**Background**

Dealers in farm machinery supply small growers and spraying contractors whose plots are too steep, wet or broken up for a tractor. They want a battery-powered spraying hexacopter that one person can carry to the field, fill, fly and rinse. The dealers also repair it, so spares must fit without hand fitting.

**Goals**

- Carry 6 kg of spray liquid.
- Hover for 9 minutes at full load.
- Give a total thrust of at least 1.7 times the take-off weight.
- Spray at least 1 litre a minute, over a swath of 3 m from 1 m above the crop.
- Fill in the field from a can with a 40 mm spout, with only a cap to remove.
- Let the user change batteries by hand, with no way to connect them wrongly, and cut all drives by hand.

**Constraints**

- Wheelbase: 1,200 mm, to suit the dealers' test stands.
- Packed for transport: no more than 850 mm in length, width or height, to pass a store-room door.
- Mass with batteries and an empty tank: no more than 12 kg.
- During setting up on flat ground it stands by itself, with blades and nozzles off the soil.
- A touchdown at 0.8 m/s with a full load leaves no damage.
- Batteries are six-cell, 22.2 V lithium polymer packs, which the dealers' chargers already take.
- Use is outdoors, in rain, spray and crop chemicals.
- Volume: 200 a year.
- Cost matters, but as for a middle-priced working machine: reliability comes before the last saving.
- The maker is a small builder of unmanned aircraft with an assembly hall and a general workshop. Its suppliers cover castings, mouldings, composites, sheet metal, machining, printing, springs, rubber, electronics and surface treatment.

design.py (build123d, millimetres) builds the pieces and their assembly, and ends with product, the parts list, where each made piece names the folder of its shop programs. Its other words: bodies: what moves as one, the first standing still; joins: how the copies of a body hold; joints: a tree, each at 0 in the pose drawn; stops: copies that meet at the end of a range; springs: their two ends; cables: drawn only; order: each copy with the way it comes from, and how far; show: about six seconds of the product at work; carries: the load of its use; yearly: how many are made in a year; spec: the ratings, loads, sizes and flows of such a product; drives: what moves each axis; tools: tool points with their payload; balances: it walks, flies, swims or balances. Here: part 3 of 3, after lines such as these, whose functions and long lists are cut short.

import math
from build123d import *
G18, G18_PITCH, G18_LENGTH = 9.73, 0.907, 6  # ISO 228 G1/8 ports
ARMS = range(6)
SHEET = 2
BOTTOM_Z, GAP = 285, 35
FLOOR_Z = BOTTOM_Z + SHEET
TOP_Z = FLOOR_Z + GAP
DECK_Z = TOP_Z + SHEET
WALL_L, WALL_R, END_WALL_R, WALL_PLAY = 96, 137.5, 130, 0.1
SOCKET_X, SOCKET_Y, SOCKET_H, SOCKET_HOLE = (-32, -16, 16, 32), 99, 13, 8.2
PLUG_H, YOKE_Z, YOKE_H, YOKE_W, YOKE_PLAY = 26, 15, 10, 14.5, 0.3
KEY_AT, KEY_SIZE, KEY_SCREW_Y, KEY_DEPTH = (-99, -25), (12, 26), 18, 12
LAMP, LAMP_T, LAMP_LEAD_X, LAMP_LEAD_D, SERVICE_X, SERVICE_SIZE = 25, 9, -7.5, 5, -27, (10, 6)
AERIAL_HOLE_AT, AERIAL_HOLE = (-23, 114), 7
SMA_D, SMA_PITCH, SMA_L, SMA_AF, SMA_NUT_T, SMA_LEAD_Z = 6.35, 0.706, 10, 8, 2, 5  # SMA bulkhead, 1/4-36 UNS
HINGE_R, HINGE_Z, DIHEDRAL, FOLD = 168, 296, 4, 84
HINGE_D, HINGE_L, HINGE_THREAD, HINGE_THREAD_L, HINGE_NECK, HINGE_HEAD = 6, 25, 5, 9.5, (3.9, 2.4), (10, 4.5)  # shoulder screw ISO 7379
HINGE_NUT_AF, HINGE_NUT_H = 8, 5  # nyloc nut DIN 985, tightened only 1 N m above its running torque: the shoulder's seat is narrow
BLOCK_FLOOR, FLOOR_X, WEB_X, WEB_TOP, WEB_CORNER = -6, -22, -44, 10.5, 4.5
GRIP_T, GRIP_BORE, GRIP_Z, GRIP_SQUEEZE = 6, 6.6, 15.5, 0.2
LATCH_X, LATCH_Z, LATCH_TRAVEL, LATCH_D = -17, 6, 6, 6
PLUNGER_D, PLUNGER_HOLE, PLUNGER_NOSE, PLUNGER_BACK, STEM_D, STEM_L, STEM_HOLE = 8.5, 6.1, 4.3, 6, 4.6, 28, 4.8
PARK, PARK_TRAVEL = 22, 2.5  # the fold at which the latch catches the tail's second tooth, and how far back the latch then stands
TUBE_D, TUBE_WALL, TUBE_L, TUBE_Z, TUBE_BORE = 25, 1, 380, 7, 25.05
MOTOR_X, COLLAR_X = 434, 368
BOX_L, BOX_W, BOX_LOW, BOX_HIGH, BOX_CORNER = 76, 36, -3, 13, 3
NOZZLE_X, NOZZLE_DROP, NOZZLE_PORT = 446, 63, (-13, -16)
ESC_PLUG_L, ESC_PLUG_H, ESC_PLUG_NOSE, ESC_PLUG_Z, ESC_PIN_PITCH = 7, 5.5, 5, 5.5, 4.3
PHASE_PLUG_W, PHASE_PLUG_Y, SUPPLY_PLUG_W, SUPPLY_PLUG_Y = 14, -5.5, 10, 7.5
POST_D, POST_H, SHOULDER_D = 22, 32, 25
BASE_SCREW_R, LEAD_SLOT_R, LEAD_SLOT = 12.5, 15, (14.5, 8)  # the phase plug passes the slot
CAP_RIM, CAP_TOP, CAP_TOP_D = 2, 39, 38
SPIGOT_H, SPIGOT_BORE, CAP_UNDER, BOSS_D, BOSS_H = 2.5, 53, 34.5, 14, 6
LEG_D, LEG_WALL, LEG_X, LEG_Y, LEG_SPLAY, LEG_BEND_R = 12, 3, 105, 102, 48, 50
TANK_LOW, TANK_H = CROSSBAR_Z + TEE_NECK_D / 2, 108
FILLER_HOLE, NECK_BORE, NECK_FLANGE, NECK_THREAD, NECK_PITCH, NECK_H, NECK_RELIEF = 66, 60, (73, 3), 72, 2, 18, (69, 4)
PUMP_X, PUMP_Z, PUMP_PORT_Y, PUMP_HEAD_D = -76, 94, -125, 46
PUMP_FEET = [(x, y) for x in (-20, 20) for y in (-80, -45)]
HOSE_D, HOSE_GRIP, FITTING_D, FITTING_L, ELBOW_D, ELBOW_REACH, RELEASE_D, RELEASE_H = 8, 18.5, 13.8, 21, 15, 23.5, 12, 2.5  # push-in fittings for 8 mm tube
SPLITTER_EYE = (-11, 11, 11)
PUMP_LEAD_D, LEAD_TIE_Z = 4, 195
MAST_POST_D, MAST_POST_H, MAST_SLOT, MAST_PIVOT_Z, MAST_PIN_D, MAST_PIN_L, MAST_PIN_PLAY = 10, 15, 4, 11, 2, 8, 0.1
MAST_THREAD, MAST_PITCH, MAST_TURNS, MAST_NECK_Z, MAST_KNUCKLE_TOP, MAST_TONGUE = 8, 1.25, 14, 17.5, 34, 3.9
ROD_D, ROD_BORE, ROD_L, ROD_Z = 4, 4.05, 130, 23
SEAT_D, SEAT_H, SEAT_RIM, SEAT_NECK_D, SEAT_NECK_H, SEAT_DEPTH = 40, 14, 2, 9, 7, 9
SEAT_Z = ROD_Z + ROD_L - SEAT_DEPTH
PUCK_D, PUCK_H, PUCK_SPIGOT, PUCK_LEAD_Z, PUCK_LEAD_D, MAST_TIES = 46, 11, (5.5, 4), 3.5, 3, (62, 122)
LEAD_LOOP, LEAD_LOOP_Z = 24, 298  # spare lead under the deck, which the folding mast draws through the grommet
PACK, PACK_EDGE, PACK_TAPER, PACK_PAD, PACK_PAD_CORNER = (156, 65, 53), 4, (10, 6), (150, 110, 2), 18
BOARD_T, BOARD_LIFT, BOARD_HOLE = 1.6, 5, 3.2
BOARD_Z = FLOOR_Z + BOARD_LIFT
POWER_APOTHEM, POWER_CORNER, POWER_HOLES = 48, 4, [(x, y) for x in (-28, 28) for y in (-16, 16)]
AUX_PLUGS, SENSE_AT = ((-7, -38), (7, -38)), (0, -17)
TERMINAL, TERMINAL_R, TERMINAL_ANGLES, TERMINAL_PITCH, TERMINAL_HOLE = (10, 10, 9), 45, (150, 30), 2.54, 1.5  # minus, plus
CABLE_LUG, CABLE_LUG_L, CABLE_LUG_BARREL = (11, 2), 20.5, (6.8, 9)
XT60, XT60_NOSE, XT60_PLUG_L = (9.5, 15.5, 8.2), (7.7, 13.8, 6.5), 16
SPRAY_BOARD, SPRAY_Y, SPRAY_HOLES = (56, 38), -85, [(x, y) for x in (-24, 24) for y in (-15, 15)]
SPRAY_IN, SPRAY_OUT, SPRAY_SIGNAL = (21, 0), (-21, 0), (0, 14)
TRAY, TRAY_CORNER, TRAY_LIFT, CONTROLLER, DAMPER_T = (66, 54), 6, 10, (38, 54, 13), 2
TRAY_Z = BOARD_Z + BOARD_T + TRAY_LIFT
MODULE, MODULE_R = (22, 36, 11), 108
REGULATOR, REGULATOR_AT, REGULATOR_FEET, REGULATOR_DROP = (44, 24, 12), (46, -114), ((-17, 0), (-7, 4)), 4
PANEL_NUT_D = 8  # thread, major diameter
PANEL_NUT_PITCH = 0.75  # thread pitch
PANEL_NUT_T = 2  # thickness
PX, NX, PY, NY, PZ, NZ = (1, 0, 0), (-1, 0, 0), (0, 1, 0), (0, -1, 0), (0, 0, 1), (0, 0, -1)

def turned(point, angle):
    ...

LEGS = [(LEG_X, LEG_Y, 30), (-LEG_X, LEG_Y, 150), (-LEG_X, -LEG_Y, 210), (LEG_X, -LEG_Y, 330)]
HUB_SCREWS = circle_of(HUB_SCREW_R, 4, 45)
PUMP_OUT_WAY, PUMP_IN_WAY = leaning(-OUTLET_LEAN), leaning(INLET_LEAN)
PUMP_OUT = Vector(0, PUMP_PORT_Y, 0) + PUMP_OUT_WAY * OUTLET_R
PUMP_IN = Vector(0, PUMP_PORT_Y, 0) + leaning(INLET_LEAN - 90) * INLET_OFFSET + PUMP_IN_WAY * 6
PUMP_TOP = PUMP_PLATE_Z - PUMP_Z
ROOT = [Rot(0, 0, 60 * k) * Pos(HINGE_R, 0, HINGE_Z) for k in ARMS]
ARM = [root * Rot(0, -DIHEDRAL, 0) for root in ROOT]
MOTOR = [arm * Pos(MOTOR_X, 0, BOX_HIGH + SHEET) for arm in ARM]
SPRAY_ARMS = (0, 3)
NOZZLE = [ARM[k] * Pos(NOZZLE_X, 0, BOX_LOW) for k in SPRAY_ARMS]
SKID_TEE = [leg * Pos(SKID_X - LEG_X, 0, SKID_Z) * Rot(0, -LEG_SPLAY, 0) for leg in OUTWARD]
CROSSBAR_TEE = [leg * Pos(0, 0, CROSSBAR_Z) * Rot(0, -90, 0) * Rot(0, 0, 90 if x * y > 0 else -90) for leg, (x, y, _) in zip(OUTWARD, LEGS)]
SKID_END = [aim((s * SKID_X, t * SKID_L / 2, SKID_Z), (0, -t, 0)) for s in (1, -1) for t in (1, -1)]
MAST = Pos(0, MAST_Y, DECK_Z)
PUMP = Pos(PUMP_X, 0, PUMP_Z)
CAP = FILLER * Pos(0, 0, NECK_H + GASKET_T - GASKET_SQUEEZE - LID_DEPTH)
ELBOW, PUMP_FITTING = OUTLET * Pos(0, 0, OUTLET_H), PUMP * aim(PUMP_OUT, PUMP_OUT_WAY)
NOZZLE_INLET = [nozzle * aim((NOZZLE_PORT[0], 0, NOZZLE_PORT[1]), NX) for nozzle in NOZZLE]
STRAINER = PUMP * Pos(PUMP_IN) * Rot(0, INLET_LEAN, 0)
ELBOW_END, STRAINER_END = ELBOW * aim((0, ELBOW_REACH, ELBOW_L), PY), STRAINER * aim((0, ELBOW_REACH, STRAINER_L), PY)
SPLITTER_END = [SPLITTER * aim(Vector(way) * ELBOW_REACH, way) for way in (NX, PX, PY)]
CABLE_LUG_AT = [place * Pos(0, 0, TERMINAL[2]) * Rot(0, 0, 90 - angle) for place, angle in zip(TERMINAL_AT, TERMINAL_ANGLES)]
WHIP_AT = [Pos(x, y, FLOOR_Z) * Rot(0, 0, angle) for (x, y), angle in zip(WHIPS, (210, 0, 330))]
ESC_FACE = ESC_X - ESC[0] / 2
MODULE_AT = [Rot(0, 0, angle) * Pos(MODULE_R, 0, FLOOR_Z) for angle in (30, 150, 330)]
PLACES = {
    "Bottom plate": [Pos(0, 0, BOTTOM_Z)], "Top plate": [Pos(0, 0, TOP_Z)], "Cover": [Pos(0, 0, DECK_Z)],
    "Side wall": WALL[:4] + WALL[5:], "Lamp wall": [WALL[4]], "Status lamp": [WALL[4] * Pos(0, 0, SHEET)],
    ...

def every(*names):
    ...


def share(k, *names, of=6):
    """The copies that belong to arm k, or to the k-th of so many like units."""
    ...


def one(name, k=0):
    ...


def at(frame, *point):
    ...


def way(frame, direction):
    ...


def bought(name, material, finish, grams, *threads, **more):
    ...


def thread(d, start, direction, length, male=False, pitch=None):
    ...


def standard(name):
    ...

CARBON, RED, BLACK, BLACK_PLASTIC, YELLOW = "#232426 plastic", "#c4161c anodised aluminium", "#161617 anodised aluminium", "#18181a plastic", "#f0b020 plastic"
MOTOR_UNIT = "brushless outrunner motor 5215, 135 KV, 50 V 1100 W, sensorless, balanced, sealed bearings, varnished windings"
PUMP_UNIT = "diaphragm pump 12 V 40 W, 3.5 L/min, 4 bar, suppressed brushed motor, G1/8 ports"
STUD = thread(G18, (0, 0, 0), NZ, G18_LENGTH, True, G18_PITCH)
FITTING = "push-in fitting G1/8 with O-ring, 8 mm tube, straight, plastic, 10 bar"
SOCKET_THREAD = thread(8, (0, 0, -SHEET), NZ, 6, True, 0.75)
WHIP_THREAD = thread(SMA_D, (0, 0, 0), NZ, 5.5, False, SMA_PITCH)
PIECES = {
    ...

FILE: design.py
    "Motor bell": bought(MOTOR_UNIT, "aluminium, steel and magnets", BLACK, 130, *[thread(3, (x, y, CAP_TOP), NZ, CAP_TOP - CAP_UNDER) for x, y in HUB_SCREWS]),
    "Speed controller": bought("potted brushless speed controller 6-12S 50 V 40 A, with supply and phase sockets", "aluminium", BLACK, 26),
    "Phase plug": bought("keyed cable connector, three 3 mm contacts, 60 V DC 30 A", "PA6", YELLOW, 2),
    "Supply plug": bought("keyed cable connector, two 3 mm contacts and two signal pins, 60 V DC 30 A", "PA6", YELLOW, 1.5),
    "Battery pack": bought("lithium polymer battery pack 6S 22.2 V 10 Ah 10C, 20C in bursts, with balance lead", "lithium polymer", "#dcdcdc plastic", 1190),
    "Battery strap": bought("hook-and-loop battery strap 20 x 450 with buckle", "nylon webbing", "#1c1c1e fabric", 9, flexible=True),
    "Flight controller": bought("flight controller 5 V 3 W with gyros, accelerometers and barometer", "aluminium", "aluminium", 60),
    "Damping pad": bought("double-sided damping foam pad 38 x 54 x 2", "foam", "black rubber", 1),
    "Receiver": bought("radio receiver 2.4 GHz S.Bus 5 V", "ABS", BLACK_PLASTIC, 12), "Data radio": bought("telemetry radio 915 MHz 5 V", "ABS", BLACK_PLASTIC, 16),

    "Control aerial": bought("whip aerial 2.4 GHz, SMA male, 108 long", "TPE", BLACK_PLASTIC, 7, WHIP_THREAD), "Data aerial": bought("whip aerial 915 MHz, SMA male, 108 long", "TPE", BLACK_PLASTIC, 7, WHIP_THREAD),
    "Aerial socket": bought("SMA bulkhead socket, angled, on a coaxial lead", "brass", "nickel", 4, thread(SMA_D, (0, 0, 0), NZ, SMA_L, True, SMA_PITCH)),
    "Aerial nut": bought("SMA panel nut 1/4-36, hexagon 8, 2 thick", "brass", "nickel", 0.4, thread(SMA_D, (0, 0, 0), PZ, SMA_NUT_T, False, SMA_PITCH)),
    "Logic regulator": bought("potted DC-DC step-down converter, 18-60 V in, 5 V 3 A out, fused", "ABS", "#28407a plastic", 18),
    "Pump regulator": bought("potted DC-DC step-down converter, 18-60 V in, 12 V 6 A out, fused", "aluminium", "aluminium", 42, *[thread(3, (x, y, 0), NZ, 8) for x, y in REGULATOR_FEET]),
    "GPS antenna": bought("GPS antenna with compass 5 V", "ASA", "white plastic", 28), "Status lamp": bought("LED status lamp 5 V 1 W", "PC", "#ff5a28 plastic", 8),
    "Black socket": bought("bullet battery connector, shrouded 5.5 mm pin, panel mount M8x0.75, 60 V DC 150 A, black", "PA6", BLACK_PLASTIC, 7, SOCKET_THREAD),
    "Red socket": bought("bullet battery connector, shrouded 6 mm pin, panel mount M8x0.75, 60 V DC 150 A, red", "PA6", "#e0202c plastic", 7, SOCKET_THREAD),
    "Black plug": bought("bullet battery connector 5.5 mm, female, fully sleeved, 60 V DC 150 A, black", "PA6", BLACK_PLASTIC, 6),
    "Red plug": bought("bullet battery connector 6 mm, female, fully sleeved, 60 V DC 150 A, red", "PA6", "#e0202c plastic", 6),
    "Key socket": bought("panel connector, two 8 mm contacts, 60 V DC 150 A", "PA6", YELLOW, 20, *[thread(3, (0, s * KEY_SCREW_Y, -SHEET), NZ, 4.5) for s in (-1, 1)]),
    "Arming key": bought("anti-spark loop key, two 8 mm contacts, 60 V DC 150 A, main switch", "PA6", YELLOW, 20),
    "Main terminal": bought("board terminal M5, 10 x 10 x 9, 16 pins, 60 V DC 180 A", "brass", "tin", 6, thread(5, (0, 0, TERMINAL[2]), NZ, TERMINAL[2] - 1)),
    "Cable lug": bought("ring terminal 10 mm2, M5, barrel in heat-shrink sleeve", "copper", "tin", 3.6),
    "Arm socket": bought("XT60PW-F board connector 60 V DC 30 A", "PA6", YELLOW, 4), "Arm plug": bought("XT60 cable connector, male, 60 V DC 30 A", "PA6", YELLOW, 3),
    "Pump body": bought(PUMP_UNIT, "PA6 and steel", "#262628 plastic", 230, *[thread(4, (x, y, PUMP_TOP), NZ, 8) for x, y in PUMP_FEET],
                        thread(G18, PUMP_OUT, -PUMP_OUT_WAY, 8, False, G18_PITCH), thread(G18, PUMP_IN, -PUMP_IN_WAY, 8, False, G18_PITCH)),
    "Pump rotor": bought(PUMP_UNIT, "copper on silicon steel", "copper", 130),
    "Strainer": bought("angle strainer 50 mesh, G1/8 with O-ring to 8 mm tube, swivelling", "POM", BLACK_PLASTIC, 8, STUD),
    "Hose elbow": bought("push-in elbow G1/8 with O-ring, 8 mm tube, swivelling, plastic, 10 bar", "POM", BLACK_PLASTIC, 7, STUD),
    "Hose fitting": bought(FITTING, "POM", BLACK_PLASTIC, 5, STUD), "Nozzle fitting": bought(FITTING, "POM", "#f04a14 plastic", 5, STUD),
    "Hose tee": bought("push-in tee 8 mm tube, 10 bar, with mounting boss", "POM", BLACK_PLASTIC, 10, thread(3, SPLITTER_EYE, NZ, 13)),
    "Nozzle body": bought("flanged spray nozzle body with anti-drip diaphragm valve, G1/8 side inlet", "PP", BLACK_PLASTIC, 22,
                          thread(G18, (NOZZLE_PORT[0], 0, NOZZLE_PORT[1]), PX, 8, False, G18_PITCH), thread(14, (0, 0, -NOZZLE_DROP), NZ, 9, True, 1.5)),
    "Nozzle cap": bought("flat fan spray nozzle 110-015 in its cap, 0.6 L/min at 3 bar", "POM", "#10924c plastic", 8, thread(14, (0, 0, 0), NZ, 9, False, 1.5)),
    "Filler basket": bought("tank filler basket strainer for a 60 mm neck, 50 deep, 20 mesh", "PP", "white plastic", 12),
    "Breather": bought("duckbill breather valve for a 4 mm hole, snap-in", "silicone", "black rubber", 0.2),
    "Hose tie": bought("cable tie 2.5 x 160, black UV-stabilised nylon", "pa66", BLACK_PLASTIC, 0.4, flexible=True),
    **{name: bought("cable tie 2.5 x 100, black UV-stabilised nylon", "pa66", BLACK_PLASTIC, 0.25, flexible=True) for name in ("Lead tie", "Mast tie")},
    "Grommet": bought("EPDM cable grommet, bore 8.5, groove 12 x 2, flange 15", "rubber EPDM", "black rubber", 0.6),
    "Antenna grommet": bought("EPDM cable grommet, bore 3.5, groove 7 x 2, flange 10", "rubber EPDM", "black rubber", 0.3),
    "Tube rivet": bought("blind rivet 3.2 x 6, dome, stainless steel, grip 1.5 to 3.5", "stainless steel 304", "stainless steel", 0.6, set=True),
    "Spacer": bought("aluminium round spacer M3 x 35, threaded, outside 6", "aluminium", BLACK, 2.1, thread(3, (0, 0, 0), PZ, GAP)),
    "Board spacer": bought("hexagon standoff M3 x 5, female-female, 5.5 across flats, nickel-plated brass", "brass", "nickel", 0.9, thread(3, (0, 0, 0), PZ, BOARD_LIFT)),
    "Tray post": bought("hexagon standoff M3 x 10, female-female, 5.5 across flats, brass", "brass", "brass", 1.6, thread(3, (0, 0, 0), PZ, TRAY_LIFT)),
    "Hinge screw": bought("shoulder screw 6 x 25, M5, ISO 7379, stainless steel", "stainless steel 304", "stainless steel", 9.3, thread(HINGE_THREAD, (0, 0, -HINGE_NECK[1]), NZ, HINGE_THREAD_L - HINGE_NECK[1], True)),
    "Hinge bush": bought("flanged plain bush 6 x 8 x 6, flange 12, plastic", "filled pa6 with solid lubricant", "dark grey plastic", 0.28), "Tank pad": {"bought": "FOOT 10x3"},
    # Every screw that goes into metal without a lock nut is set with medium thread lock.
    "Hinge nut": bought("nyloc hexagon nut M5, DIN 985, stainless steel", "stainless steel 304", "stainless steel", 1.4, thread(HINGE_THREAD, (0, 0, 0), PZ, HINGE_NUT_H)),
    "Mast pin": bought("slotted spring pin ISO 8752 2 x 8", "stainless spring steel 301", "stainless steel", 0.15), "Lock nut": standard("ISO10511 M3"),
    "Socket nut": bought("thin panel nut M8x0.75, hexagon 10, 2 thick, brass", "brass", "nickel", 0.69, thread(PANEL_NUT_D, (0, 0, 0), PZ, PANEL_NUT_T, False, PANEL_NUT_PITCH)),
    "Knob screw": standard("ISO7380 M3x10"), "Terminal screw": standard("ISO7380 M5x8"), "Pump screw with thread lock": standard("ISO7380 M4x8"),
    "Motor screw": standard("ISO7380 M3x8"), "Tee screw with thread lock": standard("ISO4762 M4x12"),
    **{name: standard("ISO4762 M3x6") for name in ("Tray screw", "Key screw")},
    **{name: standard("ISO4762 M3x8") for name in ("Bottom screw", "Top screw", "Plate screw", "Hub screw", "Socket screw", "Hanger screw", "Nozzle screw", "Pump plate screw")},
    **{name: standard("ISO4762 M3x10") for name in ("Cover screw", "Mast screw", "Pinch screw")},
    **{name: standard("ISO4762 M3x12") for name in ("Tube screw", "Power board screw")},
    **{name: standard("ISO4762 M3x16") for name in ("Propeller screw", "Spray board screw")},
}

HUB = [one("Black hub" if k % 2 else "Red hub", k // 2) for k in ARMS]
PROPELLER = [one("Propeller CCW" if k % 2 else "Propeller CW", k // 2) for k in ARMS]
NOZZLE_SET = {k: share(i, "Nozzle body", "Nozzle cap", "Nozzle screw", "Nozzle fitting", "Hose tie", of=2) for i, k in enumerate(SPRAY_ARMS)}
BODIES = {"frame": ["Bottom plate-1"], "mast": every("Mast knuckle", "Mast rod", "Antenna seat", "GPS antenna", "Mast tie"), "mast nut": every("Mast nut"),
          "cap": every("Filler cap", "Cap gasket", "Breather"), "pump rotor": every("Pump rotor")}
JOINS = [[a, b, how] for a, b, how in (
    ("Pack pad-1", "Cover-1", "glue"), ("Mast rod-1", "Mast knuckle-1", "glue"), ("Antenna seat-1", "Mast rod-1", "glue"), ("Mast pin-1", "Mast foot-1", "press"),
    ("Breather-1", "Filler cap-1", "snap"), ("Lead tie-1", "Leg-3", "tie"), ("Filler basket-1", "Filler neck-1", "rests"),
    ("Mast tie-1", "Mast rod-1", "tie"), ("Mast tie-2", "Mast rod-1", "tie"), ("Main terminal-1", "Power board-1", "solder"), ("Main terminal-2", "Power board-1", "solder"))]
JOINS += [[one(pole, i), one("Plug yoke", i), "glue"] for pole in ("Black plug", "Red plug") for i in (0, 1)]
JOINS += [["Cap gasket-1", "Filler cap-1", "press"]]  # bent past the thread, it springs into the groove behind it
JOINS += [[copy, "Tank-1", "weld"] for copy in every("Filler neck", "Outlet boss")]  # spin-welded
JOINS += [[a, b, "glue"] for a, b in (  # double-sided foam tape, which peels off
    ("Status lamp-1", "Lamp wall-1"), ("Damping pad-1", "Controller tray-1"), ("Flight controller-1", "Damping pad-1"), ("GPS antenna-1", "Antenna seat-1"),
    *[(copy, "Bottom plate-1") for copy in every("Receiver", "Data radio", "Logic regulator")])]
JOINS += [[a, b, "glue"] for a, b in zip(every("Speed controller"), every("Motor mount"))]  # heat-conducting tape
JOINS += [[a, b, "press"] for a, b in zip(every("Black plug", "Red plug", "Arm plug", "Arming key", "Phase plug", "Supply plug"),  # held by their spring contacts and pulled by hand
                                          every("Black socket", "Red socket", "Arm socket", "Key socket", "Speed controller", "Speed controller"))]
JOINS += [[strap, pack, "tie"] for strap in every("Battery strap") for pack in every("Battery pack")]  # drawn through the buckle and shut by hook and loop
JOINS += [[tie, one("Arm tube", k), "tie"] for i, k in enumerate(SPRAY_ARMS) for tie in share(i, "Hose tie", of=2)]
for i in range(4):
    skid, bar = one("Skid", 0 if LEGS[i][0] > 0 else 1), one("Crossbar", i // 2)
    JOINS += [[one(name, i), one("Leg", i), "clamp"] for name in ("Leg socket", "Tank clamp", "Crossbar tee", "Skid tee")]
    JOINS += [[one("Skid tee", i), skid, "clamp"], [one("Crossbar tee", i), bar, "clamp"], [one("Tank pad", i), one("Tank clamp", i), "glue"]]
    JOINS += [[copy, one("Skid", i // 2), "glue"] for copy in share(i, "Skid sleeve", "Skid ring", of=4)]
JOINTS, STOPS, SPRINGS, DRIVES = [], [], [], []
for k in ARMS:
    arm, latch, rotor, n = f"arm {k + 1}", f"latch {k + 1}", f"rotor {k + 1}", lambda name: one(name, k)
    BODIES[latch] = share(k, "Latch pin", "Latch plunger", "Latch knob", "Knob screw")
    BODIES[arm] = share(k, "Arm knuckle", "Hinge bush", "Cable bush", "Arm tube", "Motor mount", "Tube screw", "Tube rivet", "Speed controller", "Phase plug", "Supply plug", "Motor plate", "Plate screw",
                        "Motor screw", "Motor base", "Motor stator") + NOZZLE_SET.get(k, [])
    BODIES[rotor] = share(k, "Motor bell", "Hub screw", "Propeller cap", "Propeller screw") + [HUB[k], PROPELLER[k]]
    JOINS += [[n("Arm knuckle"), n("Arm tube"), "clamp"], [n("Motor mount"), n("Arm tube"), "clamp"], [n("Arm socket"), "Power board-1", "solder"],
              [n("Fold pad"), "Bottom plate-1", "glue"], [n("Cable grip"), n("Root block"), "glue"], [n("Cable bush"), n("Arm knuckle"), "glue"],
              *[[bush, n("Arm knuckle"), "press"] for bush in share(k, "Hinge bush")]]
    # Let go, the latch stops the arm at PARK; only while it is held back does the arm pass on to FOLD, for packing.
    JOINTS += [{"name": latch, "type": "slide", "on": "frame", "moves": latch, "at": at(ROOT[k], LATCH_X, 0, LATCH_Z), "axis": way(ROOT[k], NX), "range": [0, LATCH_TRAVEL]},
               {"name": f"fold {k + 1}", "type": "hinge", "on": "frame", "moves": arm, "at": at(ROOT[k], 0, 0, 0), "axis": way(ROOT[k], PY), "range": [0, FOLD],
                "after": {latch: LATCH_TRAVEL}, "holds_by": [n("Latch pin"), n("Arm knuckle")], "lifted": True},
               {"name": rotor, "type": "hinge", "on": arm, "moves": rotor, "at": at(MOTOR[k], 0, 0, POST_H), "axis": way(MOTOR[k], PZ)}]
    STOPS += [{"joint": joint, "at": end, "between": [n(a), n(b)]} for joint, end, a, b in (
        (latch, 0, "Latch pin", "Arm knuckle"), (latch, LATCH_TRAVEL, "Latch pin", "Root block"),
        (f"fold {k + 1}", 0, "Arm knuckle", "Root block"), (f"fold {k + 1}", FOLD, "Arm knuckle", "Fold pad"))]
    SPRINGS += [{"copy": n("Latch spring"), "from": ["frame", at(ROOT[k], WEB_X, 0, LATCH_Z)], "to": [latch, at(ROOT[k], LATCH_X - PLUNGER_BACK, 0, LATCH_Z)]}]
    DRIVES += [{"joint": rotor, "by": [n("Motor stator"), n("Motor bell")], "rated": 1.0, "peak": 1.5, "speed": 5200 * 6}]
JOINTS += [{"name": "mast fold", "type": "hinge", "on": "frame", "moves": "mast", "at": at(MAST, 0, 0, MAST_PIVOT_Z), "axis": PY, "range": [0, 90],
            "after": {"mast nut": 360 * MAST_TURNS}, "holds_by": ["Mast nut-1", "Mast foot-1"]},
           {"name": "mast nut", "type": "screw", "on": "mast", "moves": "mast nut", "at": at(MAST, 0, 0, MAST_NECK_Z), "axis": PZ, "pitch": MAST_PITCH, "range": [0, 360 * MAST_TURNS], "comes_out": True},
           {"name": "cap", "type": "screw", "on": "frame", "moves": "cap", "at": at(CAP, 0, 0, 0), "axis": PZ, "pitch": NECK_PITCH, "range": [0, 360 * 7], "comes_out": True},
           {"name": "pump", "type": "hinge", "on": "frame", "moves": "pump rotor", "at": at(PUMP, 0, -70, 0), "axis": PY}]
STOPS += [{"joint": "mast fold", "at": end, "between": ["Mast knuckle-1", "Mast foot-1"]} for end in (0, 90)]
DRIVES += [{"joint": "pump", "by": ["Pump body-1", "Pump rotor-1"], "rated": 0.08, "peak": 0.2, "speed": 3000 * 6}]


# ---- order of assembly
def put(copies, direction=PZ, travel=30, frame=Location()):
    return {"put": [copies] if isinstance(copies, str) else copies, "from": way(frame, direction), "travel": travel}


def axial(name, travel=20, only=None, direction=PZ):
    """Each copy comes in along its own axis; those that come the same way go in one step."""
    steps = {}
    for copy, place in zip(every(name), PLACES[name]):
        if only is None or copy in only:
            steps.setdefault(tuple(way(place, direction)), []).append(copy)
    return [put(copies, direction, travel) for direction, copies in steps.items()]


def group(name, steps, direction=PZ, travel=60, frame=Location()):
    return [{"group": name, "steps": steps}, put("@" + name, direction, travel, frame)]


def root_steps(k):
    mine = BODIES[f"latch {k + 1}"]
    return group(f"root {k + 1}", [put(one("Root block", k)), put(one("Latch spring", k)), put(one("Latch plunger", k), PX, 70, ROOT[k]), put(one("Latch pin", k), PY, 35, ROOT[k]),
                                   *axial("Latch knob", only=mine), *axial("Knob screw", only=mine)])


def arm_steps(k):
    """The harness is threaded from the root with its plugs on, and the motor is plugged in before it shuts the bay."""
    n, up, down = lambda name: one(name, k), dict(direction=PZ, frame=ARM[k]), dict(direction=NZ, frame=ARM[k])
    motor = [put(share(k, "Motor base", "Motor stator", "Motor bell")), put(n("Motor plate"), **down), put(share(k, "Motor screw"), **down)]
    steps = [put(n("Arm knuckle")), *axial("Hinge bush", 10, share(k, "Hinge bush")), put(n("Cable bush"), NX, 36, ARM[k]), put(n("Arm tube"), PX, 40, ARM[k]),
             put(n("Motor mount"), PX, 40, ARM[k]), put(share(k, "Tube screw"), NY, 20, ARM[k]), *axial("Tube rivet", 10, share(k, "Tube rivet"))]
    if k in SPRAY_ARMS:
        body, cap, left, right, fitting, *ties = NOZZLE_SET[k]
        steps += [*group(f"nozzle {k + 1}", [put(body), put(fitting, NX, 20, ARM[k])], **down), put([left, right], NZ, 12, ARM[k]), put(cap, **down), {"put": ties, "in_place": "tied"}]
    steps += [put(n("Speed controller"), **up), {"put": share(k, "Supply plug", "Phase plug"), "path": [[6 * v for v in way(ARM[k], NX)], [25 * v for v in way(ARM[k], PZ)]]},
              *group(f"motor {k + 1}", motor, **up), put(share(k, "Plate screw"), **up), put(HUB[k], **up), put(share(k, "Hub screw"), **up)]
    return [*group(f"whole arm {k + 1}", steps, PX, 40, ARM[k]), put(n("Hinge screw"), NY, 36, ROOT[k]), put(n("Hinge nut"), PY, 10, ROOT[k]),
            put(n("Cable grip")), put(n("Arm plug"), PX, 12, ROOT[k])]


def side_steps(i, legs):
    """One skid with its tees, legs and foam."""
    steps = [put(one("Skid", i))] + [put(one("Skid tee", j), (0, math.copysign(1, LEGS[j][1]), 0), 160) for j in legs]
    steps += [put(one("Leg", j), PZ, 30, SKID_TEE[j]) for j in legs] + axial("Tee screw with thread lock", only=[one("Tee screw with thread lock", 4 + j) for j in legs])
    for end in (2 * i, 2 * i + 1):
        inside, outside = share(end, "Skid ring", of=4)
        steps += [put(copy, NZ, 125, SKID_END[end]) for copy in (inside, one("Skid sleeve", end), outside)]
    return steps


PINCH = every("Pinch screw")
BAR_STEPS = [[put(one("Crossbar", i)), *[put(one("Crossbar tee", j), NZ, 30, CROSSBAR_TEE[j]) for j in (2 * i, 2 * i + 1)]] for i in (0, 1)]
PUMP_STEPS = [put(["Pump body-1", "Pump rotor-1"]), put("Hose fitting-1", PZ, 15, PUMP_FITTING), put("Strainer-1", PZ, 15, STRAINER)]
CRADLE_STEPS = [*group("rear bar", BAR_STEPS[0]), put("Pump plate-1", NZ), put(every("Pump plate screw")[1::2], NZ), *group("front bar", BAR_STEPS[1]), put(every("Pump plate screw")[0::2], NZ)]
TANK_STEPS = [put("Tank-1"), put("Filler neck-1"), put("Outlet boss-1", NZ), put("Hose elbow-1", NZ), put("Filler basket-1", PZ, 60)]
GEAR_STEPS = [*group("cradle", CRADLE_STEPS), *group("right side", side_steps(0, (0, 3)), NZ, 170), *group("left side", side_steps(1, (1, 2)), NZ, 170),
              *axial("Tee screw with thread lock", only=every("Tee screw with thread lock")[:4]), *group("pump", PUMP_STEPS, NZ, 40), put(every("Pump screw with thread lock")), *group("tank", TANK_STEPS, PZ, 190),
              *[step for i in range(4) for step in group(f"tank clamp {i + 1}", [put(one("Tank clamp", i)), put(one("Tank pad", i), NZ)], PZ, 45)], *axial("Pinch screw", only=PINCH[4:]),
              put(every("Leg socket"))]  # the sockets stay loose on the legs until they are screwed to the plate
POWER_STEPS = [put("Power board-1"), put(every("Arm socket", "Main terminal"))]
DECK_STEPS = [put("Top plate-1"), put(every("Black socket", "Red socket")), put(every("Socket nut"), NZ), put("Key socket-1", NZ), put(every("Key screw")), put("Antenna grommet-1"),
              *group("mast hinge", [put("Mast foot-1"), put("Mast knuckle-1"), put("Mast pin-1", PY, 15)]), put("Mast screw-1"), put("Lock nut-5", NZ)]
ORDER = [put("Bottom plate-1"), put(["Grommet-1", "Grommet-2"]), *[step for k in ARMS for step in root_steps(k)], put(every("Spacer")), put(every("Bottom screw"), NZ),
         put(every("Fold pad"), NZ), put(every("Aerial socket")), put(every("Aerial nut"), NZ),
         put(every("Board spacer")), put(every("Power board screw", "Spray board screw"), NZ), *group("power board", POWER_STEPS), put("Spray board-1"), put(every("Tray post") + every("Lock nut")[:4]),
         put("Pump regulator-1", NZ), put("Hose tee-1", NZ), put(every("Hanger screw")),
         put("Controller tray-1"), put(every("Tray screw")), put("Damping pad-1"), put(every("Flight controller", "Receiver", "Data radio", "Logic regulator")),
         *group("landing gear", GEAR_STEPS, NZ, 40), put(every("Socket screw")), *axial("Pinch screw", only=PINCH[:4]), {"put": ["Lead tie-1"], "in_place": "tied"},
         *[step for k in ARMS for step in arm_steps(k)],
         put(every("Side wall", "Lamp wall"), PZ, 45), put("Status lamp-1", NY), *group("deck", DECK_STEPS), put(every("Top screw") + ["Mast screw-2"]),
         put(every("Cable lug")), put(every("Terminal screw")),  # the deck comes wired, and its two main leads are screwed on through its opening
         put("Mast nut-1", PZ, 35), put("Mast rod-1"), put("Antenna seat-1"), put("GPS antenna-1"), {"put": every("Mast tie"), "in_place": "tied"},
         put(every("Control aerial", "Data aerial"), NZ, 12), *group("filler cap", [put("Filler cap-1"), put("Cap gasket-1", NZ), put("Breather-1", PZ, 12)], PZ, 18),
         # the straps are threaded through the cover before it goes on, and shut once the packs lie on it
         put("Cover-1"), put(every("Cover screw")), put("Pack pad-1"), put("Battery pack-1"), put("Battery pack-2"), {"put": every("Battery strap"), "in_place": "threaded"},
         *[put(copies, PZ, 25, ARM[k]) for k in ARMS for copies in (PROPELLER[k], one("Propeller cap", k), share(k, "Propeller screw"))],
         *[step for i in (0, 1) for step in group(f"pack plug {i + 1}", [put(one("Plug yoke", i)), put(share(i, "Black plug", "Red plug", of=2), NZ)], PZ, 20)], put("Arming key-1", PZ, 60)]


# ---- wiring and hoses
def on(body, frame, *points):
    return [(body, Vector(at(frame, *point))) for point in points]


def fixed(*points):
    return on("frame", Location(), *points)


def lead(d, finish, corners):
    """A wire or hose along straight runs, each corner rounded as widely as its two runs allow."""
    points = [p for _, p in corners]
    runs = [(b - a).normalized() for a, b in zip(points, points[1:])]
    turns = [0] + [math.tan(math.radians(a.get_angle(b)) / 2) for a, b in zip(runs, runs[1:])] + [0]
    room = [(b - a).length * 0.98 / max(s + t, 1e-6) for a, b, s, t in zip(points, points[1:], turns, turns[1:])]
    through = [(corners[0][0], points[0], runs[0])]
    for i in range(1, len(points) - 1):
        reach = min(room[i - 1], room[i], 10 * d) * turns[i]
        through += [(corners[i][0], points[i] - runs[i - 1] * reach, runs[i - 1]), (corners[i][0], points[i] + runs[i] * reach, runs[i])]
    through += [(corners[-1][0], points[-1], runs[-1])]
    through = [a for a, b in zip(through, through[1:]) if (a[1] - b[1]).length > 1.5 or a is through[0]] + through[-1:]
    return {"d": d, "finish": finish, "through": [[body, [round(v, 2) for v in p], [round(v, 4) for v in t]] for body, p, t in through]}


def slack(y):
    """Waves inside the arm tube; they pay out 43 mm, and folding draws 18."""
    return [(50, y, TUBE_Z + 4), *[(90 + 25 * i, y, TUBE_Z + 20 * rise) for i, rise in enumerate((0, 0.6, -1, 1, -1, 1, -1, 1, -0.6, 0))]]


def phase_lead(i):
    """From under the motor into the tube, round a spare loop that lets the motor be lifted off, and back to its plug."""
    y, pin = 2.5 * (i - 1), PHASE_PLUG_Y + ESC_PIN_PITCH * (i - 1)
    return [(MOTOR_X - LEAD_SLOT_R + 2, y, BOX_HIGH + SHEET), (MOTOR_X - LEAD_SLOT_R - 3, y, 10), (392, y, 10), (366, y - 2.5, 14.5), (348, y - 2.5, 14.5), (348, y - 2.5, -0.5),
            (366, y - 2.5, -0.5), (390, y - 4.5, ESC_PLUG_Z), (398, y - 4.5, ESC_PLUG_Z), (409, pin, ESC_PLUG_Z), (ESC_FACE - ESC_PLUG_L, pin, ESC_PLUG_Z)]


def antenna_loop():
    """From under the grommet round a level loop below the pack sockets."""
    x, y = AERIAL_HOLE_AT
    return [(*corner, LEAD_LOOP_Z) for corner in ((x, y), (LEAD_LOOP, y), (LEAD_LOOP, y - LEAD_LOOP), (0, y - LEAD_LOOP))]


RED_WIRE, BLACK_WIRE, GREY_WIRE, HOSE = "#c81e1e rubber", "black rubber", "#70747a rubber", "#d8dee0 plastic"
MAIN_D, COAX_D = 6.5, 1.4  # 8 AWG silicone wire; aerial leads
PLUG_X, PLUG_Z = POWER_APOTHEM + XT60_PLUG_L - HINGE_R, BOARD_Z + BOARD_T + XT60[2] / 2 - HINGE_Z
BOARD_TOP, CONTROLLER_Z, LUG_Z, KEY_LEAD_Z = BOARD_Z + BOARD_T, TRAY_Z + SHEET + DAMPER_T + 7, DECK_Z - 11.5, TOP_Z - 7
# Rails. 44.4 V (50.4 V full): two 6S packs in series through the four sockets and the arming key, 47 A in hover and 140 A at full throttle.
#   Plugs, key, 8 AWG leads, terminals and power board bear the 140 A, and the packs give 200 A in bursts.
#   Pulling the key opens the series link and cuts every drive; the radio's disarm and the fail-safe stop them by signal.
#   This common path has no fuse or cut-out, which would drop the aircraft: the flight controller reads the packs' voltage and warns, and the charger balances them.
#   Each rotor: a 30 A fuse, an XT60 plug and two 1.5 mm2 wires (8 A in hover, 23 A at full throttle) to its speed controller in the motor mount, a signal lead, three phase leads.
# 12 V 6 A: pump regulator, behind a 3 A fuse, to the spray board, which pulses the pump (3.4 A) at the flight controller's demand.
# 5 V 3 A: logic regulator, behind a 1 A fuse, to the flight controller, which feeds receiver, data radio, antenna and lamp.
#   Coaxial leads run from the receiver and the data radio to their aerials under the body.
# The 12 V, 5 V and signal leads have two or more cores, and each is drawn as one cable without its small plugs
# The 8 mm hoses are listed with the cables
CABLES = []
for k in ARMS:
    arm, start = f"arm {k + 1}", (CONTROLLER[0] / 2 if k % 3 == 0 else CONTROLLER[1] / 2 / math.sin(math.radians(60))) - HINGE_R
    for s, colour in ((1, RED_WIRE), (-1, BLACK_WIRE)):
        CABLES += [lead(3.2, colour, on("frame", ROOT[k], (PLUG_X, 3.6 * s, PLUG_Z), (-97, 3.6 * s, PLUG_Z), (-82, 9 * s, 3), (-62, 1.62 * s, GRIP_Z - 0.2), (-34, 1.62 * s, GRIP_Z - 0.2)) +
                        on(arm, ARM[k], (-4, 1.7 * s, 13), (22, 1.7 * s, 11.6), *slack(4 * s), (345, 4.8 + 1.7 * s, 4), (384, 4.8 + 1.7 * s, 4),
                           (408, SUPPLY_PLUG_Y + s * ESC_PIN_PITCH / 2, 5.2), (ESC_FACE - ESC_PLUG_L, SUPPLY_PLUG_Y + s * ESC_PIN_PITCH / 2, 5.2)))]
    CABLES += [lead(2, GREY_WIRE, on("frame", ROOT[k], (start, 0, CONTROLLER_Z - HINGE_Z), (-110, 0, CONTROLLER_Z - HINGE_Z), (-81, 7, 19.5), (-60, 0, GRIP_Z + 2.1), (-34, 0, GRIP_Z + 2.1)) +
                    on(arm, ARM[k], (-4, 0, 16), (22, 0, 14.5), *slack(0), (345, 4.8, 7.5), (384, 4.8, 7.5), (408, SUPPLY_PLUG_Y, 7.1), (ESC_FACE - ESC_PLUG_L, SUPPLY_PLUG_Y, 7.1)))]
    CABLES += [lead(2.4, BLACK_WIRE, on(arm, ARM[k], *phase_lead(i))) for i in range(3)]
for lug, socket_x, colour in zip(CABLE_LUG_AT, SOCKET_X[::3], (BLACK_WIRE, RED_WIRE)):
    CABLES += [lead(MAIN_D, colour, on("frame", lug, *[(CABLE_LUG_L + x, 0, CABLE_LUG_BARREL[0] / 2) for x in (0, 10)]) + fixed((socket_x, SOCKET_Y - 13, LUG_Z), (socket_x, SOCKET_Y - 3.3, LUG_Z)))]
for socket_x, run, s, colour in ((SOCKET_X[1], ((-18, 68, 319.5), (-46, 40, 319.5), (-64, -18.5, 319.5)), 1, RED_WIRE), (SOCKET_X[2], ((13, 64, 319.5), (-34, 36, 319.5), (-54, -31.5, 319.5)), -1, BLACK_WIRE)):
    y = KEY_AT[1] + s * KEY_SIZE[1] / 4
    CABLES += [lead(MAIN_D, colour, fixed((socket_x, SOCKET_Y - 3.3, LUG_Z), (socket_x, SOCKET_Y - 12, LUG_Z), *run, (-87, y, KEY_LEAD_Z), (KEY_AT[0] + KEY_SIZE[0] / 2, y, KEY_LEAD_Z)))]
for i, (y, x, back) in enumerate(((-7, -106, SOCKET_Y), (48, -99, SOCKET_Y - 9))):
    for plug_x, z, colour in zip(SOCKET_X[2 * i:], (370.5, 377.5), (BLACK_WIRE, RED_WIRE)):
        CABLES += [lead(MAIN_D, colour, fixed((-PACK[0] / 2, y, z - 7), (x, y, z - 7), (x, back, z - 3), (-30 - 45 * (1 - i), back, z), (plug_x, SOCKET_Y, z), (plug_x, SOCKET_Y, DECK_Z + PLUG_H)))]
PLUG_TOP = BOARD_TOP + 9
TIED = (ROD_D + PUCK_LEAD_D) / 2 + 0.1
CABLES += [
    *[lead(COAX_D, BLACK_WIRE, on("frame", WHIP_AT[i], (8, 0, SMA_LEAD_Z), (18, 0, SMA_LEAD_Z)) + on("frame", MODULE_AT[j], (-6, -s * MODULE[1] / 2, SMA_LEAD_Z)))
      for i, j, s in ((0, 0, 1), (2, 1, -1))],  # an aerial beside each radio
    lead(COAX_D, BLACK_WIRE, on("frame", WHIP_AT[1], (8, 0, SMA_LEAD_Z), (17, 0, SMA_LEAD_Z)) + fixed(*[(*turned((72, 0), angle), FLOOR_Z + 1) for angle in range(200, 50, -20)]) +
         on("frame", MODULE_AT[0], (-24, 12, SMA_LEAD_Z), (-MODULE[0] / 2, 12, SMA_LEAD_Z))),  # the receiver's second aerial, on the far side
    lead(3, RED_WIRE, fixed((*AUX_PLUGS[1], PLUG_TOP), (*AUX_PLUGS[1], 313.5), (50, -40, 307), (68, -39, 293), (84, -48.5, 293))),  # to the logic regulator
    lead(2.5, GREY_WIRE, fixed((87, -43, 295), (62, -28, 300), (40, -22, CONTROLLER_Z), (CONTROLLER[0] / 2, -22, CONTROLLER_Z))),  # 5 V to the flight controller
    lead(3, RED_WIRE, fixed((*AUX_PLUGS[0], PLUG_TOP), (*AUX_PLUGS[0], 318), (20, -70, 318), (39.5, -89, 312), (39.5, -89, 272), (42, REGULATOR_AT[1] + REGULATOR[1] / 2, 272))),  # to the pump regulator
    lead(3, BLACK_WIRE, fixed((35, REGULATOR_AT[1] + REGULATOR[1] / 2, 272), (36.5, -91, 272), (36.5, -91, 316), (SPRAY_IN[0] - 6, SPRAY_Y + 2, 316), (SPRAY_IN[0], SPRAY_Y, PLUG_TOP))),  # 12 V to the spray board
    lead(PUMP_LEAD_D, BLACK_WIRE, fixed((SPRAY_OUT[0], SPRAY_Y, PLUG_TOP), (-14.5, -83, 319.8), (-47, -94, 319.8), (-33, -88, 266), (-103, -84, 258),
                              *[(-LEG_X, (LEG_D + PUMP_LEAD_D) / 2 + 0.1 - LEG_Y, LEAD_TIE_Z + s * 28) for s in (1, -1)], (-106, -80, 140), (-114, -16, PUMP_Z), (PUMP_X - 12, -16, PUMP_Z), (PUMP_X - 12, -38, PUMP_Z))),  # to the pump
    lead(2, GREY_WIRE, fixed((0, SPRAY_Y + SPRAY_SIGNAL[1], PLUG_TOP), (0, SPRAY_Y + SPRAY_SIGNAL[1], CONTROLLER_Z), (0, -CONTROLLER[1] / 2, CONTROLLER_Z))),  # spray demand
    lead(2, GREY_WIRE, fixed((0, SENSE_AT[1] - 6.3, BOARD_TOP + 3), (0, -48, BOARD_TOP + 3), (0, -48, CONTROLLER_Z - 3), (0, -CONTROLLER[1] / 2, CONTROLLER_Z - 3))),  # pack voltage
    lead(2.5, BLACK_WIRE, fixed((LAMP_LEAD_X, -END_WALL_R - 1, 304.5), (LAMP_LEAD_X, -119, 304.5), (-12, -100, CONTROLLER_Z), (-12, -CONTROLLER[1] / 2, CONTROLLER_Z))),  # lamp
    *[lead(2, GREY_WIRE, fixed((s * 84, 48.5, 293), (s * 68, 39, 293), (s * 56, 14, CONTROLLER_Z - 2), (s * CONTROLLER[0] / 2, 8, CONTROLLER_Z - 2))) for s in (1, -1)],  # receiver, data radio
    lead(PUCK_LEAD_D, BLACK_WIRE, on("mast", MAST, *[(0, -y, SEAT_Z + SEAT_H + PUCK_LEAD_Z) for y in (PUCK_D / 2 + PUCK_SPIGOT[1], 38)], (0, -38, SEAT_Z - 2), (0, -TIED, SEAT_Z - 2),
                                     (0, -TIED, MAST_TIES[1] - 12), (-10, -2, 92), (-TIED, 0, MAST_TIES[0] + 10), (-TIED, 0, MAST_TIES[0] - 10)) +
         fixed((*AERIAL_HOLE_AT, 345), *antenna_loop(), (0, 52, 302), (0, 42, CONTROLLER_Z), (0, CONTROLLER[1] / 2, CONTROLLER_Z))),  # antenna
    lead(HOSE_D, HOSE, on("frame", ELBOW_END, (0, 0, 1 - HOSE_GRIP), (0, 0, 22)) + on("frame", STRAINER_END, (0, 0, 18), (0, 0, 1 - HOSE_GRIP))),
    lead(HOSE_D, HOSE, on("frame", PUMP_FITTING, (0, 0, 5), (0, 0, 46)) + fixed((-124, -122, 205), (-112, -118, 274)) + on("frame", SPLITTER_END[0], (0, 0, 20), (0, 0, 1 - HOSE_GRIP))),
]
for i, (k, run) in enumerate(zip(SPRAY_ARMS, (on("frame", SPLITTER_END[1], (0, 0, 1 - HOSE_GRIP), (0, 0, 0), (0, 0, 24.5)) + fixed((20, -60, 276), (120, 24, 272)), on("frame", SPLITTER_END[2], (0, 0, 1 - HOSE_GRIP), (0, 0, 0), (0, 0, 22)) + fixed((-70, -30, 276), (-120, 24, 272))))):
    side = (TUBE_D + HOSE_D) / 2 + 0.1
    s = 1 if k == 0 else -1
    CABLES += [lead(HOSE_D, HOSE, run + on("frame", ROOT[k], (-5, 30 * s, -24)) + on(f"arm {k + 1}", ARM[k], (34, 27 * s, TUBE_Z), (62, side * s, TUBE_Z), (335, side * s, TUBE_Z), (358, 15 * s, -17)) +
                    on(f"arm {k + 1}", NOZZLE_INLET[i], (0, 0, 52), (0, 0, 5)))]


def all_arms(joint, value):
    return {f"{joint} {k + 1}": value for k in ARMS}


def spin(turns):
    return {f"rotor {k + 1}": 360 * turns * (1 if k % 2 else -1) for k in ARMS}

product = {
    "name": "Six-rotor crop spraying drone (agricultural hexacopter), 6 kg payload",
    "yearly": 200,
    "pieces": PIECES, "bodies": BODIES, "joins": JOINS, "joints": JOINTS, "stops": STOPS, "springs": SPRINGS, "drives": DRIVES, "cables": CABLES, "order": ORDER,
    "balances": True,
    # the payload is the liquid in the tank
    "tools": [{"on": "Tank-1", "at": [0, 0, TANK_LOW + 3], "payload_kg": 6}],
    "carries": [{"on": ["Tank-1"], "newtons": 60}],
    "show": [{"move": all_arms("latch", LATCH_TRAVEL), "seconds": 0.3}, {"move": all_arms("fold", PARK), "seconds": 0.6}, {"move": all_arms("latch", PARK_TRAVEL), "seconds": 0.3},
             {"move": all_arms("latch", LATCH_TRAVEL), "seconds": 0.3}, {"move": all_arms("fold", 0), "seconds": 0.6},
             {"move": all_arms("latch", 0), "seconds": 0.3}, {"light": True, "seconds": 0.3}, {"move": spin(2), "seconds": 1.2},
             {"move": {**spin(10), "pump": 2880}, "seconds": 2.6, "steady": True}],
    "spec": {"grams": 10400, "volts": 44.4, "watts": 2100, "run_hours": 0.15, "use": "outdoor, wet", "rpm": 3600,
             "loads": [{"on": hub, "newtons": 52, "way": way(ARM[k], PZ)} for k, hub in enumerate(HUB)],  # each rotor's full thrust
             # one passage from tank to nozzles, listed in the lengths between its hoses
             "flows": [{"of": "water", "bar": 0, "in": [0, 0, TANK_LOW], "out": at(ELBOW_END, 0, 0, -17), "bore": 5},
                       {"of": "water", "bar": 3, "in": at(STRAINER_END, 0, 0, -17), "out": at(PUMP_FITTING, 0, 0, 6), "bore": 5},
                       *[{"of": "water", "bar": 3, "in": at(inlet, 0, 0, 6), "out": at(nozzle, 0, 0, -NOZZLE_DROP - 23), "bore": 1} for inlet, nozzle in zip(NOZZLE_INLET, NOZZLE)]]},
}
